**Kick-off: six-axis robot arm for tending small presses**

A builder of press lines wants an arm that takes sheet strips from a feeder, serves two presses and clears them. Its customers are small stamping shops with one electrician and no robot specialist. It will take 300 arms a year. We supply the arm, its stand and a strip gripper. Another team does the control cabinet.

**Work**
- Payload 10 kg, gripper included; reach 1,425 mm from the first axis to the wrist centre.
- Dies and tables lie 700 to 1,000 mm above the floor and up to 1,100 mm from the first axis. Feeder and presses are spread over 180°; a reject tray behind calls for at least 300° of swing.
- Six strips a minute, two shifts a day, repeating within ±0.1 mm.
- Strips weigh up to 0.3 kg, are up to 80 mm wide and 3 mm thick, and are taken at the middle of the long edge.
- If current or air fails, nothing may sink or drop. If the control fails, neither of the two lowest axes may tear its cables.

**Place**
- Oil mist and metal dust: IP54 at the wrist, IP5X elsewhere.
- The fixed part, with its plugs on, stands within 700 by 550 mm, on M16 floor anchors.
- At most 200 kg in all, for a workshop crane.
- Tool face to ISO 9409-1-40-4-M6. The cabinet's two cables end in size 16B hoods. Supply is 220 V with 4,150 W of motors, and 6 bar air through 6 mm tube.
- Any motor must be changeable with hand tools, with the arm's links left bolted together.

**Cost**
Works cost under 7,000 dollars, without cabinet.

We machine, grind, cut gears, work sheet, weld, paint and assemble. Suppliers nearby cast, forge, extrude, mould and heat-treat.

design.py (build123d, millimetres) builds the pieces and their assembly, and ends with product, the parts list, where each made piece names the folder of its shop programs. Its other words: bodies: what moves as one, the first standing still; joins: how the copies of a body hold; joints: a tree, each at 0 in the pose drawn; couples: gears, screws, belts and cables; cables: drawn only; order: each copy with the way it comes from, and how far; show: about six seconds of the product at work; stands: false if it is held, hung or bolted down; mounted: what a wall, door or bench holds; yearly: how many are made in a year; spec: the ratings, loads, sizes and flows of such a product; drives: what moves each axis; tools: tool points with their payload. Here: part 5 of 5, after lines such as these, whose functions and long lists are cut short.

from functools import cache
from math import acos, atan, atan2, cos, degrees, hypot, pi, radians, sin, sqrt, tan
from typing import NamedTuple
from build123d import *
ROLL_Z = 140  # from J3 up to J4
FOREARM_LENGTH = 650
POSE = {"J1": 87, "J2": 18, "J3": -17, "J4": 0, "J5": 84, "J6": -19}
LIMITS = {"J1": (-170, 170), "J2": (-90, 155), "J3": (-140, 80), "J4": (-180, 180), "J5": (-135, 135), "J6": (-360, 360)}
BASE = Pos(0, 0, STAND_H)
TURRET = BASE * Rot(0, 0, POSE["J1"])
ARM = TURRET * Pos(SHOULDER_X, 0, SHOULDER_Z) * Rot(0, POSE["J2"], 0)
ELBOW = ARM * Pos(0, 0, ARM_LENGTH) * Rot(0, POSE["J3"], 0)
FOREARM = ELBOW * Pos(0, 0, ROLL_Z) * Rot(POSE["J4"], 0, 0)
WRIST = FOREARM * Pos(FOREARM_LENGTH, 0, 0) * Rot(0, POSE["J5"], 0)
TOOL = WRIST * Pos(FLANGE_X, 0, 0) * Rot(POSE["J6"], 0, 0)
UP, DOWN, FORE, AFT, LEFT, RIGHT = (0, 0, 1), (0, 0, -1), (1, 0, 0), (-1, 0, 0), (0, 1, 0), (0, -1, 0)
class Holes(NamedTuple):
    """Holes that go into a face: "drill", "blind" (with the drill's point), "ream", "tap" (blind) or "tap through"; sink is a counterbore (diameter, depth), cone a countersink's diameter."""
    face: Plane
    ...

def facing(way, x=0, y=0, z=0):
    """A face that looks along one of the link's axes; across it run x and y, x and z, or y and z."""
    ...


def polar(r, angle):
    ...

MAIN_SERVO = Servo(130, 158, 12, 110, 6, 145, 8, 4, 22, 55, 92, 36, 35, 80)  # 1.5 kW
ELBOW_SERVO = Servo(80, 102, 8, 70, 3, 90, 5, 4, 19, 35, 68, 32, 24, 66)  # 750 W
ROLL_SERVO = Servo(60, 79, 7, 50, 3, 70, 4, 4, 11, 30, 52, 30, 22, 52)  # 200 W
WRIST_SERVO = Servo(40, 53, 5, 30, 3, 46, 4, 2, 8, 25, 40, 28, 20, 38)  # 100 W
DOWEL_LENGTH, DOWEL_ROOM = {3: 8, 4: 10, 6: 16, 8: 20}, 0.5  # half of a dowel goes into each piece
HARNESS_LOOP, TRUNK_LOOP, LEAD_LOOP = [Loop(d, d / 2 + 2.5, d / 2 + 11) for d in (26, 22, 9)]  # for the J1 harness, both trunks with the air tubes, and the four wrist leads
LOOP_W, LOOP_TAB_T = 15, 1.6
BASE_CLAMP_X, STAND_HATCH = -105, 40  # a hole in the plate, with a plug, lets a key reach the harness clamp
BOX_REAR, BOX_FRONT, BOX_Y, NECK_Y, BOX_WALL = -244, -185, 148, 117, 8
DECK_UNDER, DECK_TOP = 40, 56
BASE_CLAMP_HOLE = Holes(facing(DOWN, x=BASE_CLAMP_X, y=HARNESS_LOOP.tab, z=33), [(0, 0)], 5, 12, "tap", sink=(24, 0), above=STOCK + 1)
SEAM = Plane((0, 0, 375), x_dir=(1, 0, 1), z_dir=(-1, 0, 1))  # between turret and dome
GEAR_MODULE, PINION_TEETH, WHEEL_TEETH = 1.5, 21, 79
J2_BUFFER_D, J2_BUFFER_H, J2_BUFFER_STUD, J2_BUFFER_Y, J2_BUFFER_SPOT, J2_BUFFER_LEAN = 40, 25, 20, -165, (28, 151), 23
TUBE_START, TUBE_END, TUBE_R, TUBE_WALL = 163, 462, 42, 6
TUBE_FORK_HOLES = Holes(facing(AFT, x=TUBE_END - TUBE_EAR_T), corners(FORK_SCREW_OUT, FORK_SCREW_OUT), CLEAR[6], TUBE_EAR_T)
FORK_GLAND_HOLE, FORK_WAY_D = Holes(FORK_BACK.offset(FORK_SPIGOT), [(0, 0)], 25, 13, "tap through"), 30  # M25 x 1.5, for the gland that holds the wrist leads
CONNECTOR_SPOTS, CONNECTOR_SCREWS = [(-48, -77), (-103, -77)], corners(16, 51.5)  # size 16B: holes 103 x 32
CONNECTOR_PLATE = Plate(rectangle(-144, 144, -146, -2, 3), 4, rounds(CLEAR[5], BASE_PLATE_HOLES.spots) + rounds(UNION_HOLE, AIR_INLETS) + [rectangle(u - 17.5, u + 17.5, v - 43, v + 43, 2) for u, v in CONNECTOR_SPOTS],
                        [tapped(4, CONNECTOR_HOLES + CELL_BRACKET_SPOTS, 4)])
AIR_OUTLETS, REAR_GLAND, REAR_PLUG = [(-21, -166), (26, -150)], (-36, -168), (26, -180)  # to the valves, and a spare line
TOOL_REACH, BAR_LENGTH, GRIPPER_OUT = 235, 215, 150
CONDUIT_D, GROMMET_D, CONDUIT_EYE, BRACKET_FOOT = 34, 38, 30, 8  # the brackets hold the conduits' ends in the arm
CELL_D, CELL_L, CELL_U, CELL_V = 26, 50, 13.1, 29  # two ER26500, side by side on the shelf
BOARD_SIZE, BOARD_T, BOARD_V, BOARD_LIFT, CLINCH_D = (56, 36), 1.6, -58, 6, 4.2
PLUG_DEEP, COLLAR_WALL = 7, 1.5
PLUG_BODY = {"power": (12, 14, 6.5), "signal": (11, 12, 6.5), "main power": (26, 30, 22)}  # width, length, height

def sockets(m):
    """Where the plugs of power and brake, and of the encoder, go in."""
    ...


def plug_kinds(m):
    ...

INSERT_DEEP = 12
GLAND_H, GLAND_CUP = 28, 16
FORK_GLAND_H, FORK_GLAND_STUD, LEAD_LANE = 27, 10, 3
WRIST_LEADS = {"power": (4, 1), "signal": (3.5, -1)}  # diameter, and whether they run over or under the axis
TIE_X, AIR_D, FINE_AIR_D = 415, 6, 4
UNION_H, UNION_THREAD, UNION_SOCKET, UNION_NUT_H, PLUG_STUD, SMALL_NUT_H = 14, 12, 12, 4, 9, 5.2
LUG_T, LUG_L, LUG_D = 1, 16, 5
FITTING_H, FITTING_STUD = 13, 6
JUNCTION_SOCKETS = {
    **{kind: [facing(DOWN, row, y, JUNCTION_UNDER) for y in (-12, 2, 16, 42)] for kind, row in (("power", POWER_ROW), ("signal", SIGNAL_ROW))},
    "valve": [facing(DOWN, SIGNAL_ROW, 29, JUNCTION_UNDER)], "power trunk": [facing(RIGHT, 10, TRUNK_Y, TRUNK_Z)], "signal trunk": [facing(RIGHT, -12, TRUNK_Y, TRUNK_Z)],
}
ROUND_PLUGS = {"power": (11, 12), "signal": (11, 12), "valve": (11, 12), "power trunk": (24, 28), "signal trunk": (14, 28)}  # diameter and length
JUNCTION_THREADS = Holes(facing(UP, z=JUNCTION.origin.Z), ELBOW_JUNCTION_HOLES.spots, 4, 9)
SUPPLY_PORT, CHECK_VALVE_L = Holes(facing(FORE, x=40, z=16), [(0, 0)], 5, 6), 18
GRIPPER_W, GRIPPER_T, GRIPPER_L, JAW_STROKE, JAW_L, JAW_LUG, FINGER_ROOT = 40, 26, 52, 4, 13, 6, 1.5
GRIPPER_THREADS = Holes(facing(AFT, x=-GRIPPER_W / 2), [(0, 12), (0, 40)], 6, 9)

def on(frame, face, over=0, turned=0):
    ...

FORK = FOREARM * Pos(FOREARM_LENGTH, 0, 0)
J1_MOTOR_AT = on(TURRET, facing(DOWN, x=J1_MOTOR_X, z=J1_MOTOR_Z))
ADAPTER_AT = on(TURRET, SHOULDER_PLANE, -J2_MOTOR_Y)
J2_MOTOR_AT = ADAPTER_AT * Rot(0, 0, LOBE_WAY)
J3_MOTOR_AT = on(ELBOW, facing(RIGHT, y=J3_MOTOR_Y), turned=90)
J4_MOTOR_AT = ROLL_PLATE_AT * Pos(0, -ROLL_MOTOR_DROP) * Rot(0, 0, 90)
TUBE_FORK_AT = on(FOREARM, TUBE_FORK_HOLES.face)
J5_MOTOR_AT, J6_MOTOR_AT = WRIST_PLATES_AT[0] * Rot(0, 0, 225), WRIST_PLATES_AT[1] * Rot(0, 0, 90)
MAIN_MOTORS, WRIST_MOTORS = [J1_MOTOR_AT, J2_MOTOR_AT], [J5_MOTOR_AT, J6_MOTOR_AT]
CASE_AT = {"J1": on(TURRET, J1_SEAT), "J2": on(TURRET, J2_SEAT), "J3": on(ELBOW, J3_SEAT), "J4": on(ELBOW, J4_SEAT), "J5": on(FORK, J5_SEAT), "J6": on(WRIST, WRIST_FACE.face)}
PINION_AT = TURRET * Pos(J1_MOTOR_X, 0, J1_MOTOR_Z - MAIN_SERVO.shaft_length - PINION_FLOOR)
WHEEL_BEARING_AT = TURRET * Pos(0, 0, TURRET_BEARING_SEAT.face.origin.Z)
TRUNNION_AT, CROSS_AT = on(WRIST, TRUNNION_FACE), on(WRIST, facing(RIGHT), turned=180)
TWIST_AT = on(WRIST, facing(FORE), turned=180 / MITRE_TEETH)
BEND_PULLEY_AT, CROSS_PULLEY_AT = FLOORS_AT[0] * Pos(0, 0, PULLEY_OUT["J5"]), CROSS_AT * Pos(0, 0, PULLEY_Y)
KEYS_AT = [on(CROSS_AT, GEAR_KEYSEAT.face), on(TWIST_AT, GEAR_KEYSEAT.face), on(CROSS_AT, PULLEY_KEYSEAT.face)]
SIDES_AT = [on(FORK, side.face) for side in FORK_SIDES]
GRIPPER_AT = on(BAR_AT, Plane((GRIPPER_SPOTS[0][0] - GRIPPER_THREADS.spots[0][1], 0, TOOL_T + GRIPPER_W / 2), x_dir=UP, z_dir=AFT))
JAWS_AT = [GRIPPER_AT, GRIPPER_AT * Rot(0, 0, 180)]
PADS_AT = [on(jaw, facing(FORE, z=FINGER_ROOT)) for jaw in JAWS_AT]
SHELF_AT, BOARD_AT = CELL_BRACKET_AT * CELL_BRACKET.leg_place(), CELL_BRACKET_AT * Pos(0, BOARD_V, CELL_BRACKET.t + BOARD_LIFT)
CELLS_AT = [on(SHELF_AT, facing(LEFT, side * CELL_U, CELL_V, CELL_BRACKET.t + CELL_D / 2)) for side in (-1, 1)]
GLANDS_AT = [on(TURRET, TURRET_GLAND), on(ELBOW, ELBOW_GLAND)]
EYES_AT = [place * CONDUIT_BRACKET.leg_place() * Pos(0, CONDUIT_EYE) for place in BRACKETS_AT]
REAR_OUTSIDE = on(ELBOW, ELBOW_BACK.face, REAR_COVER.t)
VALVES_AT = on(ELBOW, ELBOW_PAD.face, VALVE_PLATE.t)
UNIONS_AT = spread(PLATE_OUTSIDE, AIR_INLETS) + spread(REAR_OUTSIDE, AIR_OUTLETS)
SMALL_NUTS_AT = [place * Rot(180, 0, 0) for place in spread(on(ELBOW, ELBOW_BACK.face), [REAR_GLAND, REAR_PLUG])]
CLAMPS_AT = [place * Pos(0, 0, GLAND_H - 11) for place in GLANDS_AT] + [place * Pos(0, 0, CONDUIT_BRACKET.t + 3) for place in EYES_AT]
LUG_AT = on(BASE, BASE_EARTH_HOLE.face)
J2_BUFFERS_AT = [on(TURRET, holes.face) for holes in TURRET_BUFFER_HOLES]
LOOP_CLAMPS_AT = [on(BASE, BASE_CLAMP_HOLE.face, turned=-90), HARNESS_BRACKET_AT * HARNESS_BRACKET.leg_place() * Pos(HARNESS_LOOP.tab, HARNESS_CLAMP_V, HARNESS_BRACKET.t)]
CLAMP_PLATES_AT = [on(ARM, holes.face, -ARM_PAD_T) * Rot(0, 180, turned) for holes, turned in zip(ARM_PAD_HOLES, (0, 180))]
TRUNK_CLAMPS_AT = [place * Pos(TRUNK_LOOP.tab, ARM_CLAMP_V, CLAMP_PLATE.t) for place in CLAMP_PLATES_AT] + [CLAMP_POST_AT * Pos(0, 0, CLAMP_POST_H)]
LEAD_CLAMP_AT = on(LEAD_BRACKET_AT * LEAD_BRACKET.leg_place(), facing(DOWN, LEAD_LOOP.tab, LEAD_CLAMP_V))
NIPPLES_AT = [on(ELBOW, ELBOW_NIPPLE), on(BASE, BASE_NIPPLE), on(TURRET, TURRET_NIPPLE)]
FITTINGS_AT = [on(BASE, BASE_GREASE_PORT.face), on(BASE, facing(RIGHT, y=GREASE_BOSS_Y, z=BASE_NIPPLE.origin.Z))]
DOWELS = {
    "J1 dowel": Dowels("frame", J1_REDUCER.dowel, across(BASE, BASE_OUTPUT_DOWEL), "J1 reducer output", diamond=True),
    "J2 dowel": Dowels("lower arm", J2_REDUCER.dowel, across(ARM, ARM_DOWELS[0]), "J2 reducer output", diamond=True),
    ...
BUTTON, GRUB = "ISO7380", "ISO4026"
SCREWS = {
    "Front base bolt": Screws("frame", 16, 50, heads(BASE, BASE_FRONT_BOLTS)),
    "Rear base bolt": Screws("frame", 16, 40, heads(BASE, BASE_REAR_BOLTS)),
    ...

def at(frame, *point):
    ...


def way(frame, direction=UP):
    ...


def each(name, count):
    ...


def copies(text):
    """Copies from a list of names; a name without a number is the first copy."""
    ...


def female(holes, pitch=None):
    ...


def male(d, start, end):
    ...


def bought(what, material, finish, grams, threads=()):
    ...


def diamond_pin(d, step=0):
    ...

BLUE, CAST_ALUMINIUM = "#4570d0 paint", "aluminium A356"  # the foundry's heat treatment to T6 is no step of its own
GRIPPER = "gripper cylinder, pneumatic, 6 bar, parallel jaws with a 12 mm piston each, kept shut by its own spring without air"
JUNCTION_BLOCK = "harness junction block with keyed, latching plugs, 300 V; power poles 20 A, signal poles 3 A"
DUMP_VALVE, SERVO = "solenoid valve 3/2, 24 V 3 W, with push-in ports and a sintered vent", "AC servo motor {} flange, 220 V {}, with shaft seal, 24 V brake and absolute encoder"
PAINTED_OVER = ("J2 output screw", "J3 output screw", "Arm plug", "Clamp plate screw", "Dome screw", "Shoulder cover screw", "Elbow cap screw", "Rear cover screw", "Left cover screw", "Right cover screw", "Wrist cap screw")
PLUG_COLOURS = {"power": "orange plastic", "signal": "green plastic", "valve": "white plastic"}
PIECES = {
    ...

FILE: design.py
    "Turret bush": bought("guide bush 38 x 30 x 18", "PA6", "white plastic", 9), "Tube bush": bought("split clip bush with collar, 30 for a 34 hole", "PA6", "white plastic", 2),
    **{name: bought(f"loop clamp DIN 3016 with rubber lining, {loop.d} x {LOOP_W}", "steel", "zinc steel", grams)
       for name, loop, grams in (("Loop clamp", HARNESS_LOOP, 18), ("Trunk clamp", TRUNK_LOOP, 16), ("Lead clamp", LEAD_LOOP, 9))},
    "Stop buffer": bought("buffer pad 16 x 20 x 4, polyurethane 90 Shore A", "polyurethane rubber", "#4570d0 plastic", 2),

    "J2 buffer": bought("stop buffer 40 x 25 with M8 stud, polyurethane 90 Shore A", "polyurethane rubber", "#4570d0 plastic", 60, male(8, 0, -J2_BUFFER_STUD)),
    "Grease fitting": bought("straight grease fitting M6 for 4 mm tube", "brass", "chrome", 5, male(6, 0, -FITTING_STUD)),
    "Fork gland": bought("cable gland M25 x 1.5, with slit insert for four leads of 3.5 to 4 mm", "PA6", "black plastic", 20, male(FORK_GLAND_HOLE.d, 0, -FORK_GLAND_STUD)),
    "Hose clamp": bought("worm-drive hose clamp 32 to 50", "stainless steel", "stainless steel", 20),
    "Air union": bought("push-in bulkhead union M12 x 1 for 6 mm tube", "brass", "chrome", 18, male(12, 0, -UNION_THREAD)),
    "Union nut": bought("lock nut M12 x 1", "brass", "chrome", 2, female(Holes(facing(UP, z=UNION_NUT_H), [(0, 0)], 12, UNION_NUT_H))),
    "Lead gland": bought("cable gland M6 for 2 to 3.2 mm", "brass", "chrome", 6, male(6, 0, -PLUG_STUD)),
    "Blind plug": bought("blind plug M6", "plastic", "#2c3f8f plastic", 1, male(6, 0, -PLUG_STUD)),
    "Earth lug": bought("ring terminal M5 for 2.5 mm2, toothed", "copper", "zinc steel", 1),
    "Grease nipple": bought("grease nipple DIN 71412 M6", "steel", "zinc steel", 3, male(6, 0, -6)),
    "Cell": bought("lithium thionyl chloride primary cell ER26500, 3.6 V, with leads", "steel", "#7a4fa0 plastic", 55),
    **{name: {**bought(f"cable tie, nylon band 4.6 x {length}", "PA6", "white plastic", grams), "flexible": True} for name, length, grams in (("Cell tie", 200, 1), ("Forearm tie", 370, 2))},
    "Junction block": bought(JUNCTION_BLOCK, "plastic", "dark grey plastic", 130, female(JUNCTION_THREADS)),
    **{f"Junction {kind} plug": bought(JUNCTION_BLOCK, "plastic", PLUG_COLOURS[kind.split()[0]], 14 if "trunk" in kind else 3) for kind in JUNCTION_SOCKETS},
    **{name: diamond_pin(pin.d) if pin.diamond else {"bought": f"ISO2338 {pin.d}x{DOWEL_LENGTH[pin.d]}"} for name, pin in DOWELS.items()},
    "Dump valve": bought(DUMP_VALVE, "aluminium", "aluminium", 85), "Dump valve coil": bought(DUMP_VALVE, "plastic", "black plastic", 80),
    "Gripper valve": bought("solenoid valve 5/2, 24 V 1 W, with push-in ports and sintered vents", "aluminium", "white plastic", 70, female(SUPPLY_PORT)),
    "Check valve": bought("check valve M5, push-in for 6 mm tube", "brass", "chrome", 6, male(5, 0, -4)),
    "Pressure switch": bought("pressure regulator with switch, 0 to 10 bar, 24 V, with push-in ports", "aluminium", "white plastic", 160),
    "Gripper body": bought(GRIPPER, "aluminium", "aluminium", 125, female(GRIPPER_THREADS)), "Gripper jaw": bought(GRIPPER, "steel", "steel", 18),
    **{name: {"bought": f"{s.kind} M{s.d}x{s.length}", "finish": BLUE if name in PAINTED_OVER else "zinc steel" if s.kind == BUTTON else "blackened steel"} for name, s in SCREWS.items()},
}


def motor(name, n=1):
    """A motor's fixed parts."""
    return [f"{name} motor {part}-{n}" for part in ("stator", "brake", "encoder", "power plug", "encoder plug")]


def both_rings(name, n=1):
    return [f"{name} bearing inner ring-{n}", f"{name} bearing outer ring-{n}"]


JUNCTION_PLUGS = {kind: each(f"Junction {kind} plug", len(faces)) for kind, faces in JUNCTION_SOCKETS.items()}
BODIES = {
    "frame": copies("Base, J1 reducer output"),
    "turret": copies("Turret, Dome, Shoulder cover, J1 reducer case, Centre bearing outer ring, J1 oil seal, J1 reducer O-ring, J1 motor O-ring, Turret bush, Motor adapter, Adapter O-ring, J2 oil seal, "
                     "J2 reducer case, J2 reducer O-ring, Conduit gland, Hose clamp, Harness bracket, Loop clamp-2, J2 buffer-1, J2 buffer-2, Grease nipple-3") + motor("Main", 1) + motor("Main", 2),
    "lower arm": copies("Lower arm, J2 reducer output, J3 reducer output, J2 output O-ring, J3 output O-ring, Conduit bracket-1, Conduit bracket-2, Grommet-1, Grommet-2, Hose clamp-3, Hose clamp-4")
    + each("J2 pressure plate", 2) + each("J3 pressure plate", 2) + each("Clamp plate", 2) + each("Trunk clamp", 2),
    "elbow": copies("Elbow housing, J3 reducer case, J3 reducer O-ring, J3 motor O-ring, J3 oil seal, Elbow cap, Grease nipple, J4 reducer case, J4 belt, Roll motor plate, Nose ring, "
                    "Nose oil seal, Junction block, Rear cover, Blind plug, Lead gland, Small nut-1, Small nut-2, Air union-3, Air union-4, Union nut-3, Union nut-4, "
                    "Valve plate, Dump valve, Dump valve coil, Gripper valve, Check valve, Pressure switch, Conduit gland-2, Hose clamp-2, Clamp standoff, Trunk clamp-3, Lead bracket, Lead clamp")
    + each("Motor standoff", 4) + motor("Elbow") + motor("Roll") + sum(JUNCTION_PLUGS.values(), []),
    "forearm": copies("Forearm tube, J4 reducer output, Roll spindle, Cable sleeve, Forearm tie, Wrist fork, Fork gland, J5 belt, J6 belt, J5 reducer case, Bearing cap, Side bearing outer ring")
    + each("Wrist motor plate", 2) + each("Gasket", 2) + each("Belt cover", 2) + motor("Wrist", 1) + motor("Wrist", 2),
    "wrist": copies("Wrist body, J5 reducer output, Wrist cap, Trunnion, Side bearing inner ring, J6 reducer case, Wrist cap O-ring, Trunnion O-ring, J6 reducer O-ring") + each("Small bearing outer ring", 4),
    "flange": copies("Tool flange, J6 reducer output, Tool arm, Tool pilot, Tool diamond pin, Cross bar, Gripper body"),
    "lower jaw": copies("Gripper jaw-1, Finger-1, Finger pad-1"),
    "upper jaw": copies("Gripper jaw-2, Finger-2, Finger pad-2"),
    "J1 input": copies("J1 centre gear, Centre bearing inner ring"),
    "J1 rotor": copies("Main motor rotor-1, J1 pinion"),
    "J2 rotor": copies("Main motor rotor-2, J2 input gear"),
    "J3 rotor": copies("Elbow motor rotor, J3 input gear"),
    "J4 input": copies("J4 wave generator, Roll pulley"),
    "J4 rotor": copies("Roll motor rotor, J4 motor pulley"),
    "J5 input": copies("J5 wave generator, Bend pulley"),
    "J5 rotor": copies("Wrist motor rotor-1, Small pulley-1"),
    "J6 input": copies("Twist shaft, Shaft key-2, Mitre gear-2, Small bearing inner ring-3, Small bearing inner ring-4, E-clip, J6 wave generator"),
    "cross shaft": copies("Cross shaft, Mitre gear-1, Small bearing inner ring-1, Small bearing inner ring-2, Cross pulley, Shaft key-1, Shaft key-3"),
    "J6 rotor": copies("Wrist motor rotor-2, Small pulley-2"),
}
for group, s in {**SCREWS, **DOWELS}.items():
    BODIES[s.body] += each(group, len(s.seats))


def joined(how, *pairs):
    return [[*copies(pair), how] for pair in pairs]


JOINS = [
    *[[f"Stand leg-{n}", other, "weld"] for n in (1, 2, 3, 4) for other in (f"Stand foot-{n}", "Stand plate-1")],
    *joined("press", "Stand plug, Stand plate", "Base dowel, Stand plate", "Base diamond pin, Stand plate", "Cable tube, Base", "Centre bearing inner ring, J1 centre gear", "J1 oil seal, Turret",
            "J2 oil seal, Motor adapter", "J3 oil seal, Elbow housing", "Nose oil seal, Nose ring", "Turret bush, Turret",
            "Side bearing inner ring, Trunnion", "Tool pilot, Tool arm", "Tool diamond pin, Tool arm"),
    *[[pin, f"{pins.tight_in}-1", "press"] for name, pins in DOWELS.items() for pin in each(name, len(pins.seats))],
    *joined("snap", "Cable sleeve, Roll spindle", "Tube bush, Cable tube", "Grommet-1, Conduit bracket-1", "Grommet-2, Conduit bracket-2"),
    *joined("glue", "Stop buffer-1, Stop block", "Stop buffer-2, Stop block", "Finger pad-1, Finger-1", "Finger pad-2, Finger-2"),
    *[[f"Small bearing inner ring-{n + 1}", f"{shaft} shaft-1", "press"] for n, shaft in enumerate(("Cross", "Cross", "Twist", "Twist"))],
    *[[standoff, "Cell bracket-1", "press"] for standoff in each("Board standoff", 4)],
    *joined("clamp", "Hose clamp-1, Conduit gland-1", "Hose clamp-2, Conduit gland-2", "Hose clamp-3, Grommet-1", "Hose clamp-4, Grommet-2"),
    *joined("tie", "Cell tie, Cell bracket", "Cell tie, Cell-1", "Cell tie, Cell-2", "Forearm tie, Forearm tube"),
]


def axis(name, parent, child, frame, direction):
    return {"name": name, "type": "hinge", "on": parent, "moves": child, "at": at(frame, 0, 0, 0), "axis": way(frame, direction), "range": [limit - POSE[name] for limit in LIMITS[name]]}


def spinning(body, parent, place):
    return {"name": body, "type": "hinge", "on": parent, "moves": body, "at": at(place, 0, 0, 0), "axis": way(place)}


JAWS = ("lower jaw", "upper jaw")
OPEN, SHUT = dict.fromkeys(JAWS, JAW_STROKE), dict.fromkeys(JAWS, 0)
# The controller keeps every axis in its range; buffered stops stand behind it on J1, at 172 each way, and on J2, at -93 and 158.
# J3 is measured from the lower arm, and ends 9 degrees before the arm's flank would meet the elbow's conduit.
# These are the bare robot's ranges. The cell's own limits keep the elbow off the floor past J2 = 140, and this gripper off the forearm past J5 = -119.
JOINTS = [
    axis("J1", "frame", "turret", TURRET, UP), axis("J2", "turret", "lower arm", ARM, LEFT), axis("J3", "lower arm", "elbow", ELBOW, LEFT),
    axis("J4", "elbow", "forearm", FOREARM, FORE), axis("J5", "forearm", "wrist", WRIST, LEFT), axis("J6", "wrist", "flange", TOOL, FORE),
    *[{"name": body, "type": "slide", "on": "flange", "moves": body, "at": at(place, 0, 0, 0), "axis": way(place, FORE), "range": [0, JAW_STROKE]} for body, place in zip(JAWS, JAWS_AT)],
    spinning("J1 input", "turret", WHEEL_BEARING_AT), spinning("J1 rotor", "turret", PINION_AT), spinning("J2 rotor", "turret", J2_MOTOR_AT), spinning("J3 rotor", "elbow", J3_MOTOR_AT),
    spinning("J4 input", "elbow", CASE_AT["J4"]), spinning("J4 rotor", "elbow", J4_MOTOR_AT), spinning("J5 input", "forearm", BEND_PULLEY_AT), spinning("J5 rotor", "forearm", J5_MOTOR_AT),
    spinning("J6 input", "wrist", TWIST_AT), spinning("cross shaft", "wrist", CROSS_AT), spinning("J6 rotor", "forearm", J6_MOTOR_AT),
]


def geared(follows, drive, ratio, between, **more):
    return {"follows": follows, "drive": drive, "ratio": ratio, "between": copies(between), **more}


def belted(follows, drive, between, belt):
    return {"follows": follows, "drive": drive, "between": copies(between), "belt": belt + "-1"}


COUPLES = [
    geared("J1 input", "J1", -32.54, "J1 centre gear, J1 reducer output", unit=True), geared("J1 rotor", "J1 input", -WHEEL_TEETH / PINION_TEETH, "J1 pinion, J1 centre gear"),
    geared("J2 rotor", "J2", -126, "J2 input gear, J2 reducer output", unit=True), geared("J3 rotor", "J3", 126, "J3 input gear, J3 reducer output", unit=True),
    geared("J4 input", "J4", -50, "J4 wave generator, J4 reducer output", unit=True), belted("J4 rotor", "J4 input", "J4 motor pulley, Roll pulley", "J4 belt"),
    geared("J5 input", "J5", -50, "J5 wave generator, J5 reducer output", unit=True), belted("J5 rotor", "J5 input", "Small pulley-1, Bend pulley", "J5 belt"),
    geared("J6 input", "J6", -50, "J6 wave generator, J6 reducer output", unit=True), geared("cross shaft", "J6 input", -1, "Mitre gear-1, Mitre gear-2"),
    belted("J6 rotor", "cross shaft", "Small pulley-2, Cross pulley", "J6 belt"),
]


def drive(joint, name, n, rated, peak, speed, **more):
    return {"joint": joint, "by": [f"{name} motor stator-{n}", f"{name} motor rotor-{n}"], "rated": rated, "peak": peak, "speed": speed, "brake": True, **more}


DRIVES = [
    drive("J1", "Main", 1, 490, 1225, 140), drive("J2", "Main", 2, 412, 1029, 130), drive("J3", "Elbow", 1, 240, 612, 135),
    drive("J4", "Roll", 1, 35, 98, 270), drive("J5", "Wrist", 1, 19, 44, 270), drive("J6", "Wrist", 2, 11, 23, 400, **{"with": "J5"}),
    *[{"joint": joint, "by": ["Gripper body-1", jaw], "rated": 45, "peak": 54, "speed": 80} for joint, jaw in zip(JAWS, each("Gripper jaw", 2))],
]


def put(names, frame, direction=UP, travel=200):
    return {"put": copies(names) if isinstance(names, str) else names, "from": way(frame, direction), "travel": travel}


def tighten(*groups):
    """One step for the screws of each group, along their axis."""
    return [put(each(name, len(SCREWS[name].seats)), SCREWS[name].seats[0], UP, SCREWS[name].length + 4) for name in groups]


def pinned(name):
    """Dowels are pressed into their tight holes, from the side of the piece that is to come."""
    pins = DOWELS[name]
    return put(each(name, len(pins.seats)), pins.seats[0], DOWN, DOWEL_LENGTH[pins.d])


def keyed(n):
    return put(f"Shaft key-{n}", KEYS_AT[n - 1], UP, 3)


def built(name, frame, direction, travel, *steps):
    """A group that is built on the bench and then fitted."""
    return [{"group": name, "steps": list(steps)}, put(["@" + name], frame, direction, travel)]


def first(names):
    return {"put": copies(names) if isinstance(names, str) else names}


def laid(names, how="wound"):
    return {**first(names), "in_place": how}


def servo(name, n=1):
    return motor(name, n) + [f"{name} motor rotor-{n}"]


def wrist_drive(joint, n, place):
    return [*built(f"{joint} motor", place, UP, 120, first(servo("Wrist", n)), put(f"Wrist motor plate-{n}", place, UP, 30), *tighten(f"{joint} motor screw"),
                   put(f"Small pulley-{n}", place, UP, 30), *tighten(f"{joint} set screw")), laid(f"{joint} belt"), *tighten(f"{joint} plate screw")]


def arm_clamp(n, name, lift, reach):
    """A clamp is closed round the harness outside the arm, and slid in with it from the hub's recess."""
    group, place = f"{name.lower()} clamp", CLAMP_PLATES_AT[n - 1]
    return [{"group": group, "steps": [first(f"Clamp plate-{n}"), put(f"Trunk clamp-{n}", place, UP, 30), *tighten(f"{name} clamp screw")]},
            {"put": ["@" + group], "path": [way(place, move) for move in ((0, 0, lift), (0, -reach, 0), (0, 0, -80))]}]


# The harness is fed down the J1 tube on the bench, bare contacts first, and clamped before the column is lifted onto the stand by its eyebolts, into a bead of sealant.
# Its other end is drawn through glands, conduits and arm: the power trunk with its plug first, then the signal trunk, then the air tubes.
# The reducers are greased before covers and plugs go on
# Each belt hangs in its motor's pulley and slides onto the driven one, which has no flange in its way; it is tensioned at the motor's plate.
ORDER = [
    first(each("Stand foot", 4)), put(each("Stand leg", 4), BASE), put("Stand plate", BASE), put(each("Anchor", 4), BASE, UP, 60),
    put(each("Washer", 8)[4:], BASE, UP, 50), put(each("Nut", 8)[4:], BASE, UP, 50), put("Base dowel, Base diamond pin", BASE),
    *built("column", BASE, UP, 100, first("Turret"), *[put(f"J2 buffer-{n + 1}", place, UP, J2_BUFFER_STUD + 4) for n, place in enumerate(J2_BUFFERS_AT)], put("Grease nipple-3", NIPPLES_AT[2], UP, 30),
           put("J1 oil seal", BASE, DOWN), put("J1 reducer O-ring", BASE, DOWN),
           *built("J1 reducer", BASE, DOWN, 200, first("J1 reducer case, J1 reducer output, J1 centre gear"), put(both_rings("Centre"), BASE, UP, 30)), *tighten("J1 case screw"), pinned("J1 dowel"),
           *built("base", BASE, DOWN, 200, first("Base"), put("Cable tube", BASE), put("Tube bush", BASE, DOWN, 60), put("J1 output O-ring", BASE), put("Earth lug", BASE, AFT, 120), *tighten("Earth screw"),
                  put("Grease fitting-1", BASE, DOWN, 60), {"put": ["Grease fitting-2"], "path": [way(BASE, (0, -10, 0)), way(BASE, (0, 0, -60))]}, put("Grease nipple-2", BASE, LEFT, 30)),
           *tighten("J1 output screw"), put("Turret bush", BASE, UP, 350), put("Loop clamp-1", BASE, DOWN, 60), *tighten("Base clamp screw"),
           {"group": "harness bracket", "steps": [first("Harness bracket"), put("Loop clamp-2", TURRET, AFT, 30), *tighten("Turret clamp screw")]},
           {"put": ["@harness bracket"], "path": [way(TURRET, (0, 0, 50)), way(TURRET, (-250, 0, 250))]}, *tighten("Harness bracket screw")),
    *tighten("Front base bolt", "Rear base bolt"), put(each("Washer", 4), BASE, DOWN, 30), put(each("Nut", 4), BASE, DOWN, 30), put("Stand plug", BASE, DOWN, 60),
    *built("J1 stop", BASE, UP, 50, first("Stop block"), put("Stop buffer-1", BASE, LEFT, 10), put("Stop buffer-2", BASE, RIGHT, 10)),
    *tighten("Stop screw", "J1 grease plug"), put("J1 motor O-ring", BASE, UP, 350),
    *built("J1 motor", BASE, UP, 400, first(servo("Main", 1)), put("J1 pinion", BASE, DOWN, 50), *tighten("Pinion screw")), *tighten("J1 motor screw"),
    *built("adapter", TURRET, LEFT, 200, first("Motor adapter"), put("J2 oil seal", ADAPTER_AT, UP, 20), laid("Adapter O-ring", "opened")), *tighten("Adapter screw"),
    put("J2 reducer O-ring", TURRET, RIGHT), put("J2 reducer case, J2 reducer output", TURRET, RIGHT), *tighten("J2 case screw"), pinned("J2 dowel"),
    *built("J2 motor", TURRET, LEFT, 250, first(servo("Main", 2)), put("J2 input gear", ADAPTER_AT, UP, 60), *tighten("J2 gear screw")), *tighten("J2 motor screw"),
    *built("lower arm", ARM, RIGHT, 200, first("Lower arm"), put("J2 output O-ring, J3 output O-ring", ARM, LEFT, 40)), put(each("J2 pressure plate", 2), ARM, RIGHT, 100), *tighten("J2 output screw"),
    *built("elbow", ELBOW, LEFT, 100, first("Elbow housing"), put("J3 reducer O-ring", ELBOW, RIGHT), put("J3 reducer case, J3 reducer output", ELBOW, RIGHT), *tighten("J3 case screw"), pinned("J3 dowel"),
           put("J3 oil seal", ELBOW, LEFT), put("J3 motor O-ring", ELBOW, LEFT), put("Grease nipple-1", ELBOW, AFT, 30)), put(each("J3 pressure plate", 2), ARM, RIGHT, 100), *tighten("J3 output screw", "Arm plug"),
    *built("J3 motor", ELBOW, LEFT, 250, first(servo("Elbow")), put("J3 input gear", J3_MOTOR_AT, UP, 50), *tighten("J3 gear screw")), *tighten("J3 motor screw"),
    *built("J4 reducer", ELBOW, FORE, 100, first("J4 reducer case, J4 reducer output, J4 wave generator"), put("Roll pulley", ELBOW, AFT, 30), *tighten("Roll pulley screw"),
           put(each("Motor standoff", 4), ELBOW, AFT, 40), pinned("J4 dowel")),
    *built("nose", ELBOW, FORE, 60, first("Nose ring"), put("Nose oil seal", ELBOW, FORE, 20)), *tighten("Nose screw"),
    *built("spindle", ELBOW, FORE, 120, first("Roll spindle"), put("Cable sleeve", ELBOW, FORE, 120), pinned("Tube dowel")), *tighten("Spindle screw"),
    *built("J4 motor", ELBOW, AFT, 200, first(servo("Roll")), put("Roll motor plate", ELBOW, FORE, 40), *tighten("J4 motor screw"), put("Clamp standoff", ELBOW, AFT, 10),
           put("J4 motor pulley", ELBOW, FORE, 40), *tighten("J4 set screw"), laid("J4 belt")),
    *tighten("Jack screw", "Roll plate screw"),
    put("Forearm tube", FOREARM, FORE, 30), *tighten("Tube screw"),
    *built("wrist unit", FOREARM, FORE, 30, first("Wrist fork"), pinned("Fork dowel"),
           *built("wrist", FOREARM, FORE, 150, first("Wrist body"),
                  *built("twist shaft", WRIST, AFT, 150, first("Twist shaft"), put(both_rings("Small", 3), WRIST, FORE, 80), keyed(2), put("Mitre gear-2", WRIST, AFT, 30), *tighten("Twist gear set screw")),
                  put(both_rings("Small", 4), WRIST, FORE, 40), {"put": ["E-clip-1"], "path": [way(TWIST_AT, (-11, 0, 0)), way(TWIST_AT, (0, 0, 30))]},
                  put("J6 reducer O-ring", WRIST, FORE, 30), put("J6 reducer case, J6 reducer output, J6 wave generator", WRIST, FORE, 30), *tighten("J6 case screw", "Wave generator screw"),
                  pinned("J6 dowel"), put("Tool flange", WRIST, FORE, 20), *tighten("Flange screw"),
                  put("Wrist cap O-ring", WRIST, AFT, 20), put("Wrist cap", WRIST, AFT, 20), *tighten("Wrist cap screw")),
           *built("J5 reducer", FORK, LEFT, 60, first("J5 reducer case, J5 reducer output, J5 wave generator"), pinned("J5 dowel"), put("Bend pulley", FORK, LEFT, 40), *tighten("Bend pulley set screw")),
           *tighten("J5 case screw", "J5 output screw"), put("Trunnion O-ring", FORK, RIGHT, 60),
           *built("trunnion", FORK, RIGHT, 80, first("Trunnion"),
                  *built("cross shaft", FORK, LEFT, 60, first("Cross shaft"), put(both_rings("Small", 1), FORK, RIGHT, 60), keyed(1), put("Mitre gear-1", FORK, LEFT, 30), *tighten("Cross gear set screw")),
                  put(both_rings("Small", 2), FORK, RIGHT, 40), keyed(3)), *tighten("Trunnion screw"),
           put(both_rings("Side"), FORK, RIGHT, 50), put("Bearing cap", FORK, RIGHT, 50), *tighten("Bearing cap screw"),
           put("Cross pulley", FORK, RIGHT, 40), *tighten("Cross pulley set screw"),
           *wrist_drive("J5", 1, J5_MOTOR_AT), *wrist_drive("J6", 2, J6_MOTOR_AT), put("Fork gland", FORK, AFT, 20)),
    *[{"put": [name], "path": [way(TUBE_FORK_AT, (0, 0, 34)), way(TUBE_FORK_AT, (*spot, 0))]} for name, spot in zip(each("Fork screw", 4), TUBE_FORK_HOLES.spots)],
    *built("lead bracket", ELBOW, AFT, 150, first("Lead bracket"), put("Lead clamp", ELBOW, DOWN, 20), *tighten("Lead clamp screw")), *tighten("Lead bracket screw"),
    *arm_clamp(1, "Lower", 7, 130), *arm_clamp(2, "Upper", 16, 150), *tighten("Clamp plate screw"),
    put("Conduit bracket-1", ARM, RIGHT, 120), put("Conduit bracket-2", ARM, RIGHT, 120), *tighten("Conduit bracket screw"),
    *[put(f"Grommet-{n + 1}", place, UP, 8) for n, place in enumerate(EYES_AT)],
    *[put(f"Conduit gland-{n + 1}", place, UP, 40) for n, place in enumerate(GLANDS_AT)], *[put(f"Hose clamp-{n + 1}", place, UP, 14) for n, place in enumerate(CLAMPS_AT)],
    {"put": ["Junction block-1"], "path": [way(ELBOW, (0, -8, -8)), way(ELBOW, (-150, 0, 0))]}, *tighten("Junction screw"),
    *[{"put": JUNCTION_PLUGS[kind], "path": [way(on(ELBOW, JUNCTION_SOCKETS[kind][0]), (0, 0, PLUG_DEEP + 1)), way(ELBOW, (-120, 0, 0))]} for kind in ("power trunk", "signal trunk", "power", "valve", "signal")],
    put("Trunk clamp-3", ELBOW, AFT, 120), *tighten("Elbow clamp screw"),
    *built("connector plate", BASE, AFT, 100, first("Connector plate"), put(each("Connector housing", 2), BASE, AFT, 30), *tighten("Connector screw"),
           put(each("Air union", 2), BASE, AFT, 30), put(each("Union nut", 2), BASE, FORE, 30),
           *built("battery", BASE, FORE, 30, first("Cell bracket"), put(each("Board standoff", 4), BASE, AFT, 20), put("Battery board", BASE, FORE, 20), *tighten("Board screw")),
           *tighten("Cell bracket screw"), put("Cell-1", BASE, FORE, 80), put("Cell-2", BASE, FORE, 80), laid("Cell tie", "tied")), *tighten("Connector plate screw"),
    *[put([f"Connector hood-{n}", f"Connector gland-{n}", f"Connector lever-{2 * n - 1}", f"Connector lever-{2 * n}"], BASE, AFT, 60) for n in (1, 2)],
    put("Dome", on(TURRET, SEAM), UP, 300), *tighten("Dome screw"), put("Shoulder cover", TURRET, LEFT), *tighten("Shoulder cover screw"),
    put("Elbow cap", ELBOW, LEFT, 30), *tighten("Elbow cap screw"),
    *built("rear cover", ELBOW, AFT, 30, first("Rear cover"), put("Air union-3, Air union-4, Lead gland, Blind plug", ELBOW, AFT, 30),
           put("Union nut-3, Union nut-4, Small nut-1, Small nut-2", ELBOW, FORE, 30)), *tighten("Rear cover screw"),
    *[step for n, place, side in zip((1, 2), SIDES_AT, ("Left", "Right")) for step in (put(f"Gasket-{n}", place, UP, 20), put(f"Belt cover-{n}", place, UP, 20), *tighten(f"{side} cover screw"))],
    put("Valve plate", ELBOW, UP, 30), *tighten("Valve plate screw"), *built("gripper valve", ELBOW, UP, 30, first("Gripper valve"), put("Check valve", ELBOW, FORE, 10)),
    put("Dump valve, Pressure switch", ELBOW, UP, 30), *tighten("Valve screw"), put("Dump valve coil", ELBOW, UP, 30),
    *built("gripper", TOOL, FORE, 40, first("Tool arm"), put("Tool pilot, Tool diamond pin", TOOL, AFT, 30), pinned("Bar dowel"), pinned("Bar diamond pin"),
           put("Cross bar", TOOL, FORE, 30), *tighten("Bar screw"), pinned("Gripper dowel"), pinned("Gripper diamond pin"),
           *built("hand", TOOL, FORE, 30, first("Gripper body, Gripper jaw-1, Gripper jaw-2"),
                  *[step for n, side in ((1, "Lower"), (2, "Upper")) for step in (*built(f"finger {n}", GRIPPER_AT, UP, 30, first(f"Finger-{n}"), put(f"Finger pad-{n}", PADS_AT[n - 1], DOWN, 10)), *tighten(f"{side} finger screw"))]),
           *tighten("Gripper screw")), *tighten("Tool screw"),
    laid("Forearm tie", "tied"),
]


def via(frame, *points):
    return [(frame * Pos(*point)).position for point in points]


def run(body, radius, points):
    """A cable's way along straight lines, with each corner rounded."""
    ways = [(b - a).normalized() for a, b in zip(points, points[1:])]
    stations = [(points[0], ways[0])]
    for corner, before, after in zip(points[1:], ways, ways[1:]):
        back = radius * tan(radians(before.get_angle(after)) / 2)
        stations += [(corner - before * back, before), (corner + after * back, after)]
    return [[body, list(point), list(heading)] for point, heading in stations + [(points[-1], ways[-1])]]


def hanging(stations):
    """A free loop through (body, point); its first and last stretch are straight."""
    points = [point for _, point in stations]
    ways = [(b - a).normalized() for a, b in zip(points, points[1:])]
    headings = [ways[0], ways[0], *[(a + b).normalized() for a, b in zip(ways[1:-2], ways[2:-1])], ways[-1], ways[-1]]
    return [[body, list(point), list(heading)] for (body, point), heading in zip(stations, headings)]


def held(body, frame, *points):
    return [(body, point) for point in via(frame, *points)]


def cable(d, finish, *stretches):
    return {"d": d, "finish": finish, "through": sum(stretches, [])}


def lead(d, body, points, finish="black rubber"):
    return cable(d, finish, run(body, BEND * d, points))


BEND = 3.3  # radius of the leads' bends, in diameters
CUP = GLAND_H - GLAND_CUP


def between(name, frame, start, end):
    """A lead's corners, from one face to another."""
    out, *bends, back = ROUTES[name]
    return via(start, (0, 0, 0), (0, 0, out)) + via(frame, *bends) + via(end, (0, 0, back), (0, 0, 0))


SHOULDER_LOOP = hanging(held("turret", GLANDS_AT[0], (0, 0, CUP), (0, 0, GLAND_H + 4)) + held("turret", TURRET, (12, -186, 238), (56, -232, 211), (122, -254, 213), (178, -252, 266), (188, -236, 345))
                        + held("lower arm", EYES_AT[0], (0, 0, 24), (0, 0, -8)))
ELBOW_LOOP = hanging(held("lower arm", EYES_AT[1], (0, 0, -8), (0, 0, 20)) + held("lower arm", ARM, (0, -183, 556), (0, -199, 565), (0, -244, 580), (-10, -284, 612))
                     + held("elbow", ELBOW, (-14, -297, 66), (-13, -260, 120), (-8, -186, 144)) + held("elbow", GLANDS_AT[1], (0, 0, GLAND_H + 4), (0, 0, CUP)))


def in_conduit(loop, frame, u, v, lay=0):
    """A lead's way beside a conduit's middle; where it goes in, u lies along the frame's x, and on the way the bundle turns by its lay."""
    across, stations = Vector(way(frame, FORE)), []
    for body, point, heading in loop:
        across = Vector(heading).cross(across).cross(Vector(heading)).normalized()
        stations.append([body, list(Vector(point) + across * u + across.cross(Vector(heading)) * v), heading])
        across = across.rotate(Axis((0, 0, 0), heading), lay / (len(loop) - 1))
    return stations


# Between its two clamps the J1 harness is 570 long, so that 170 degrees twist it by 300 degrees a metre; its lines are rated for 360.
LOOP_END = (TURRET.inverse() * LOOP_CLAMPS_AT[1] * Pos(-HARNESS_LOOP.tab, 0, HARNESS_LOOP.r)).position
LEAD_CLAMP_X = (ELBOW.inverse() * LEAD_CLAMP_AT).position.X
BOW_R, BOW_Z, DECK_BEND = 42, 320, 35
TWIST_WAY = [(0, 110, 0), (0.5, 160, 2), (3, 190, 9), (13, 230, 16), (27, 280, 12),  # x, z and lean
             *[(LOOP_END.X - BOW_R * (1 + cos(radians(a))), BOW_Z + BOW_R * sin(radians(a)), a) for a in range(0, 181, 45)], (LOOP_END.X, LOOP_END.Z + LOOP_W / 2, 180)]


def up_the_column(name, d, start, lane, end):
    """From the connector plate round a service loop into the base's clamp, up the J1 tube, and over a bow down through the turret's clamp."""
    a, b = lane
    low = BASE_CLAMP_HOLE.face.origin.Z - HARNESS_LOOP.r - a
    in_box = between(f"{name} in the box", BASE, start, on(BASE, facing(AFT, BASE_CLAMP_X - LOOP_W / 2, b, low)))
    under_deck = via(BASE, (BASE_CLAMP_X + LOOP_W / 2, b, low), (a, b, low), (a, b, DECK_TOP))
    sections = [TURRET * Pos(x, 0, z) * Rot(0, lean, 0) * Rot(0, 0, POSE["J1"] * (k / len(TWIST_WAY) - 1)) for k, (x, z, lean) in enumerate(TWIST_WAY, 1)]
    twist = [["turret", at(section, a, b, 0), way(section)] for section in sections]
    in_turret = between(f"{name} in the turret", TURRET, on(TURRET, facing(DOWN, LOOP_END.X - a, b, LOOP_END.Z - LOOP_W / 2)), end)
    return run("frame", BEND * d, in_box) + run("frame", DECK_BEND + a, under_deck) + twist + run("turret", BEND * d, in_turret)


def swerve(d, start, out, back, end):
    """Two bends between two stations."""
    a, ahead, b, onward = map(Vector, (*start[1:], *end[1:]))
    return run(start[0], BEND * d, [a, a + ahead * out, b - onward * back, b])[1:-1]


def trunk(name, d, finish, start, lane, place, end):
    """On through both conduits and the lower arm into the elbow, with a clamp behind each conduit's end."""
    u, v = place
    in_arm = [["lower arm", at(clamp, -TRUNK_LOOP.tab - side * u, side * edge * LOOP_W / 2, TRUNK_LOOP.r - v), way(ARM)] for clamp, side in zip(TRUNK_CLAMPS_AT, (1, -1)) for edge in (-1, 1)]
    in_elbow = between(f"{name} in the elbow", ELBOW, on(TRUNK_CLAMPS_AT[2], facing(LEFT, v - TRUNK_LOOP.tab, LOOP_W / 2, TRUNK_LOOP.r - u)), end)
    at_shoulder, at_elbow = in_conduit(SHOULDER_LOOP, TURRET, u, v, -85), in_conduit(ELBOW_LOOP, ARM, u, v)
    at_eye, at_clamp = 28 - 2 * v / 3, 14 + v / 3
    return cable(d, finish, up_the_column(name, d, start, lane, on(GLANDS_AT[0], facing(DOWN, u, -v))), at_shoulder, swerve(d, at_shoulder[-1], at_eye, at_clamp, in_arm[0]),
                 in_arm, swerve(d, in_arm[-1], at_clamp - 4, at_eye - 6, at_elbow[0]), at_elbow, run("elbow", BEND * d, in_elbow))


def junction_end(kind, n=0):
    return on(ELBOW, JUNCTION_SOCKETS[kind][n], ROUND_PLUGS[kind][1])


def motor_end(m, place, kind):
    """Where a lead leaves a motor's plug: toward the flange, or straight out where that way is not free."""
    which = ("power", "signal").index(kind)
    _, length, height = PLUG_BODY[plug_kinds(m)[which]]
    straight_out = m is ROLL_SERVO or kind == "signal" and m is not WRIST_SERVO
    return on(on(place, sockets(m)[which]), facing(UP, z=height) if straight_out else facing(RIGHT, y=-length / 2, z=height / 2))


def to_elbow_motor(joint, d, kind, n, m, place):
    return lead(d, "elbow", between(f"{joint} {kind} in the elbow", ELBOW, junction_end(kind, n), motor_end(m, place, kind)))


def to_wrist(joint, kind, n):
    """Between the clamp in the elbow and the gland in the fork the leads are 570 long, with two loose turns, so that J4 twists them by 320 degrees a metre."""
    d, level = WRIST_LEADS[kind]
    side = 2 * n - 1
    y, z, start = side * LEAD_LANE, level * LEAD_LANE, degrees(atan2(level, side))
    clamp = on(ELBOW, facing(AFT, LEAD_CLAMP_X - LOOP_W / 2, side * d / 2, ROLL_Z + level * sqrt((LEAD_LOOP.d - d) ** 2 - d ** 2) / 2))
    coil = [(240, *polar(9, start - 70)), *[(270 + 10 * k, *polar(17, start + 90 * k)) for k in range(9)], (380, *polar(9, start + 70))]
    in_fork = between(f"{joint} {kind} in the fork", FORK, on(FORK, facing(FORE, FORK_GLAND_HOLE.face.origin.X, y, z)), motor_end(WRIST_SERVO, WRIST_MOTORS[n], kind))
    return cable(d, "black rubber", run("elbow", BEND * d, between(f"{joint} {kind} in the elbow", ELBOW, junction_end(kind, n), clamp)), [["elbow", at(clamp, 0, 0, -LOOP_W), way(ELBOW, FORE)]],
                 hanging(held("forearm", FOREARM, (TUBE_START, y, z), (190, y, z), *coil, (420, y, z), (435, y, z))), run("forearm", BEND * d, in_fork))

def to_gripper(stud, side):
    """Over the elbow's nose, under the forearm's tie, in which it slides, and round the wrist. Two loose turns give the 250 that a whole turn of J6, half a turn of J4 and J5's bend take up."""
    y, z = side * (FINE_AIR_D / 2 + 0.2), TUBE_R + FINE_AIR_D / 2 + 0.3
    coil = [(-38 - 27 * cos(radians(90 * k)), y - 22 + 2.5 * k, 100 + 27 * sin(radians(90 * k))) for k in range(9)]
    return cable(FINE_AIR_D, "white plastic", hanging(
        held("elbow", VALVES_AT, (stud, 0, 29), (stud, 0, 34), (stud + 16, y - 18, 46), (72, y - 32, 22), (140, y - 30, 5)) + held("forearm", FOREARM, (260, y - 14, z + 14), (TIE_X - 30, y, z), (TIE_X, y, z))),
        run("forearm", 100, via(FOREARM, (TIE_X + 5, y, z), (TIE_X + 20, y, z), (475, y, z + 7), (600, y, z + 7), (FOREARM_LENGTH + 8, y, z + 12))),
        hanging(held("wrist", WRIST, (5, y, 60), (20, y, 59)) + held("flange", TOOL, (-70, y - 20, 68), *coil, (-30, y + 20, 146), (6, y + 90, 170), (40, 170 + 5 * y, 196), (40, 170 + 5 * y, TOOL_REACH - GRIPPER_T / 2))))


def insert(kind, across, z):
    """A place on the back of a base connector."""
    return on(BASE, facing(FORE, BOX_REAR - CONNECTOR_PLATE.t + INSERT_DEEP, CONNECTOR_SPOTS[kind == "signal"][0] + across, z))


def union_end(n):
    return on(UNIONS_AT[n], facing(DOWN), TUBE_STOP)


# Each route: how far the lead runs straight out, its corners, and how far it runs straight in
# The loops in the box let the connector plate come off by 150, with the cells on it. Those in the fork let a motor come out far enough to be unplugged
ROUTES = {
    "power trunk in the box": (73, (-126, -108, 73), (-167, -91, 20), (-182, -30, 19), 10),
    "signal trunk in the box": (57, (-138, -93, 60), (-214, -39, 15), (-202, 13, 17), 3),
    "J1 power in the box": (19, (-187, -102, 58), (-217, -92, 25), (-241, -13, 27), 2),
    "J2 power in the box": (21, (-184, -64, 67), (-217, -50, 16), (-246, 32, 23), 3),
    "valve air in the box": (20, (-147, 89, 107), (-159, 108, 62), (-204, 1, 23), 44),
    "spare air in the box": (73, (-137, 99, 46), (-209, 35, 31), (-202, 3, 30), 14),
    "J1 signal in the box": (75, (-147, -105, 67), (-183, -82, 12), (-197, -3, 18), 5),
    "J2 signal in the box": (81, (-159, -90, 45), (-231, -49, 35), (-221, -25, 34), 2),
    "earth in the box": (16, (-158, -50, 114), (-194, -102, 127), (-221, -137, 129), (-222, -115, 98), 5),
    "battery lead in the box": (10, (-222, -54, 119), 9),
    "cell 1 in the box": (8, (-179, 25, 69), (-219, 25, 89), 6),
    "cell 2 in the box": (8, (-179, -1, 69), (-189, -1, 74), 3),
    "power trunk in the turret": (64, 26),
    "signal trunk in the turret": (47, 49),
    "valve air in the turret": (60, 46),
    "spare air in the turret": (58, 165),
    "J1 power in the turret": (63, (87, 72, 205), 13),
    "J2 power in the turret": (24, (120, 74, 222), 39),
    "J1 signal in the turret": (28, (78, 7, 240), (50, 14, 276), (9, 17, 333), 7),
    "J2 signal in the turret": (17, (105, 7, 215), 18),
    "power trunk in the elbow": (12, 11),
    "signal trunk in the elbow": (7, 7),
    "J5 power in the elbow": (18, 2),
    "J6 power in the elbow": (10, 13),
    "J5 signal in the elbow": (8, 33),
    "J6 signal in the elbow": (9, 17),
    "J4 power in the elbow": (9, (-24, 8, 148), 9),
    "J4 signal in the elbow": (4, 4),
    "J3 power in the elbow": (3, (-12, 36, 82), 18),
    "J3 signal in the elbow": (2, (-47, 41, 153), (-14, 34, 64), 11),
    "valve air in the elbow": (28, (44, -24, 185), (8, -43, 194), 15),
    "spare air in the elbow": (3, (7, 9, 131), (14, 41, 126), 14),
    "valve lead in the elbow": (4, (-45, 18, 129), 12),
    "J5 power in the fork": (14, (-148, 21, 25), (-125, 39, 41), (-112, 27, 28), 4),
    "J5 signal in the fork": (12, (-170, -1, 4), (-138, 23, 42), (-126, -11, 34), 9),
    "J6 power in the fork": (11, (-164, 2, -4), (-163, -41, 20), 26),
    "J6 signal in the fork": (12, (-172, -3, -3), (-156, -19, 23), (-140, 8, 39), 6),
}
(AIR_Y, AIR_V), (VALVE_LEAD_Y, VALVE_LEAD_V), TUBE_STOP = AIR_OUTLETS[0], REAR_GLAND, UNION_H - UNION_SOCKET
CELL_PADS, OUTPUT_PADS = [(-13, 11), (13, 11)], (0, -12)
CABLES = [
    cable(CONDUIT_D, "black plastic", SHOULDER_LOOP),
    cable(CONDUIT_D, "black plastic", ELBOW_LOOP),
    trunk("power trunk", 12, "orange rubber", insert("power", -10, 111), (4, -5.5), (5, 0), junction_end("power trunk")),
    trunk("signal trunk", 10, "green rubber", insert("signal", 10, 100), (4.5, 6), (-6, 0), junction_end("signal trunk")),
    trunk("valve air", AIR_D, "blue plastic", union_end(0), (-2.5, 0.5), (-1.5, 7.8), union_end(2)),
    trunk("spare air", AIR_D, "blue plastic", union_end(1), (-9, 2), (-1.5, -7.8), union_end(3)),
    lead(3.5, "frame", between("earth in the box", BASE, insert("power", 12, 66), on(LUG_AT, facing(AFT, x=-LUG_L, z=LUG_D / 2))), "#8fbf2f plastic"),
    cable(8, "orange rubber", up_the_column("J1 power", 8, insert("power", -6, 96), (-7.5, -4.5), motor_end(MAIN_SERVO, J1_MOTOR_AT, "power"))),
    cable(8, "orange rubber", up_the_column("J2 power", 8, insert("power", 6, 100), (-4.5, 7.5), motor_end(MAIN_SERVO, J2_MOTOR_AT, "power"))),
    cable(5, "green rubber", up_the_column("J1 signal", 5, insert("signal", 2, 84), (10, 1), motor_end(MAIN_SERVO, J1_MOTOR_AT, "signal"))),
    cable(5, "green rubber", up_the_column("J2 signal", 5, insert("signal", 2, 76), (-3, -9.5), motor_end(MAIN_SERVO, J2_MOTOR_AT, "signal"))),
    to_elbow_motor("J3", 5.5, "power", 3, ELBOW_SERVO, J3_MOTOR_AT),
    to_elbow_motor("J3", 4, "signal", 3, ELBOW_SERVO, J3_MOTOR_AT),
    to_elbow_motor("J4", 5, "power", 2, ROLL_SERVO, J4_MOTOR_AT),
    to_elbow_motor("J4", 4, "signal", 2, ROLL_SERVO, J4_MOTOR_AT),
    *[to_wrist(joint, kind, n) for n, joint in enumerate(("J5", "J6")) for kind in WRIST_LEADS],
    lead(2.8, "elbow", between("valve lead in the elbow", ELBOW, junction_end("valve"), SMALL_NUTS_AT[0])[:-1]
         + via(ELBOW, (-108, VALVE_LEAD_Y, -VALVE_LEAD_V), (-102, -44, 228), (-80, -50, 274), (-56, -54, 270), (-56, -34, 268)), "white plastic"),
    lead(2.8, "elbow", via(VALVES_AT, (-44, -24, 45), (-24, -24, 45), (-24, -3, 16), (-12, -3, 16))),
    lead(2.8, "elbow", via(VALVES_AT, (-44, -29, 38), (54, -29, 38), (62, -8, 52), (78, -8, 52))),
    lead(AIR_D, "elbow", via(REAR_OUTSIDE, (AIR_Y, AIR_V, TUBE_STOP), (AIR_Y, AIR_V, 37)) + via(VALVES_AT, (-116, 0, 18), (-72, 0, 18)), "white plastic"),
    lead(AIR_D, "elbow", via(VALVES_AT, (-56, 14, 20), (-56, 38, 20), (98, 43, 20), (98, 20, 20)), "white plastic"),
    lead(AIR_D, "elbow", via(VALVES_AT, (75, 0, 16), (SUPPLY_PORT.face.origin.X + CHECK_VALVE_L, 0, 16)), "white plastic"),
    to_gripper(4, -1),
    to_gripper(22, 1),
    *[lead(2.2, "frame", between(f"cell {n + 1} in the box", BASE, CELLS_AT[n] * Pos(0, 0, CELL_L / 2), BOARD_AT * Pos(*pad, BOARD_T)), "red plastic") for n, pad in enumerate(CELL_PADS)],
    lead(3, "frame", between("battery lead in the box", BASE, BOARD_AT * Pos(*OUTPUT_PADS, BOARD_T), insert("signal", 0, 114)), "red plastic"),
    lead(FINE_AIR_D, "frame", via(FITTINGS_AT[0], (0, 0, 3), (0, 0, 28)) + via(BASE, (0, 90, 12)) + via(FITTINGS_AT[1], (0, 0, 26), (0, 0, 3)), "white plastic"),  # grease to J1
]


product = {
    "name": "Six-axis press tending robot",
    "yearly": 300,
    "pieces": PIECES,
    "bodies": BODIES,
    "joins": JOINS,
    "joints": JOINTS,
    "couples": COUPLES,
    "drives": DRIVES,
    "tools": [{"on": "Tool flange-1", "at": at(TOOL, 0, 0, 0), "payload_kg": 10}],
    "order": ORDER,
    # The cabinet feeds all rails through the two base connectors, and its stop circuit cuts the drives and drops the brakes.
    # 220 V, three phases from each of six drives, 16 A contacts: J1, J2 8.3 A (peaks limited to 15 A by the reducers' torque), J3 4.8 A (peak 12.2 A), J4 1.6 A, J5, J6 1.1 A.
    #   Power connector - leads to the J1 and J2 power plugs; power trunk - junction block, 20 A - leads to the J3 to J6 power plugs.
    #   The cabinet's breaker and the drives' current limits guard these leads.
    # Earth: power connector - green and yellow lead - earth screw in the base; a core in each power lead - motor frame - turret, elbow and fork.
    #   Only sheathed cable runs in the lower arm, and none in the wrist. Each lead is drawn as one cable, without its cores
    # 24 V 4 A: six brakes from the drives' brake outputs, in the power leads; both valves and the pressure switch from the cabinet's I/O, in the signal trunk.
    # 5 V 1.2 A from the drives: signal connector - leads to the J1 and J2 encoders; signal trunk - junction block - leads to the J3 to J6 encoders.
    # 3.6 V 1 mA from the two cells, through the battery board's fuses and diodes to the signal connector: keeps the encoders' turn counts.
    # Air, 6 bar: base inlet - rear cover - dump valve - pressure switch - check valve - gripper valve - gripper. The second line ends at the rear cover, as a spare.
    #   Without current the gripper valve shuts the jaws, and the check valve keeps their air; without air the gripper's spring holds them with 20 N each.
    "cables": CABLES,
    "show": [
        {"move": {"J1": 55, "J2": 14, "J3": 6, "J5": -20, "J6": 55, **OPEN}, "seconds": 1.3},
        {"move": SHUT, "seconds": 0.3},
        {"move": {"J1": 15, "J2": -28, "J3": 8, "J4": 90, "J5": -60, "J6": -40}, "seconds": 1.3},
        {"move": {"J1": -120, "J2": 20, "J3": -8, "J4": 0, "J5": -12, "J6": -90}, "seconds": 1.7},
        {"move": OPEN, "seconds": 0.3},
        {"move": {"J1": 0, "J2": 0, "J3": 0, "J4": 0, "J5": 0, "J6": 0, **SHUT}, "seconds": 1.4},
    ],
    "stands": False,
    "mounted": each("Anchor", 4) + each("Stand foot", 4),
    "spec": {"grams": 130000 + 24000 + 1000,
             "volts": 220, "watts": 4150, "mates": [["Tool flange-1", "PCD 40"]],
             # The tubes between the unions are among the cables
             "flows": [{"of": "air", "bar": 6, "in": at(UNIONS_AT[k], 0, 0, 0), "out": at(UNIONS_AT[k + 2], 0, 0, 0), "bore": 4} for k in (0, 1)]},
}
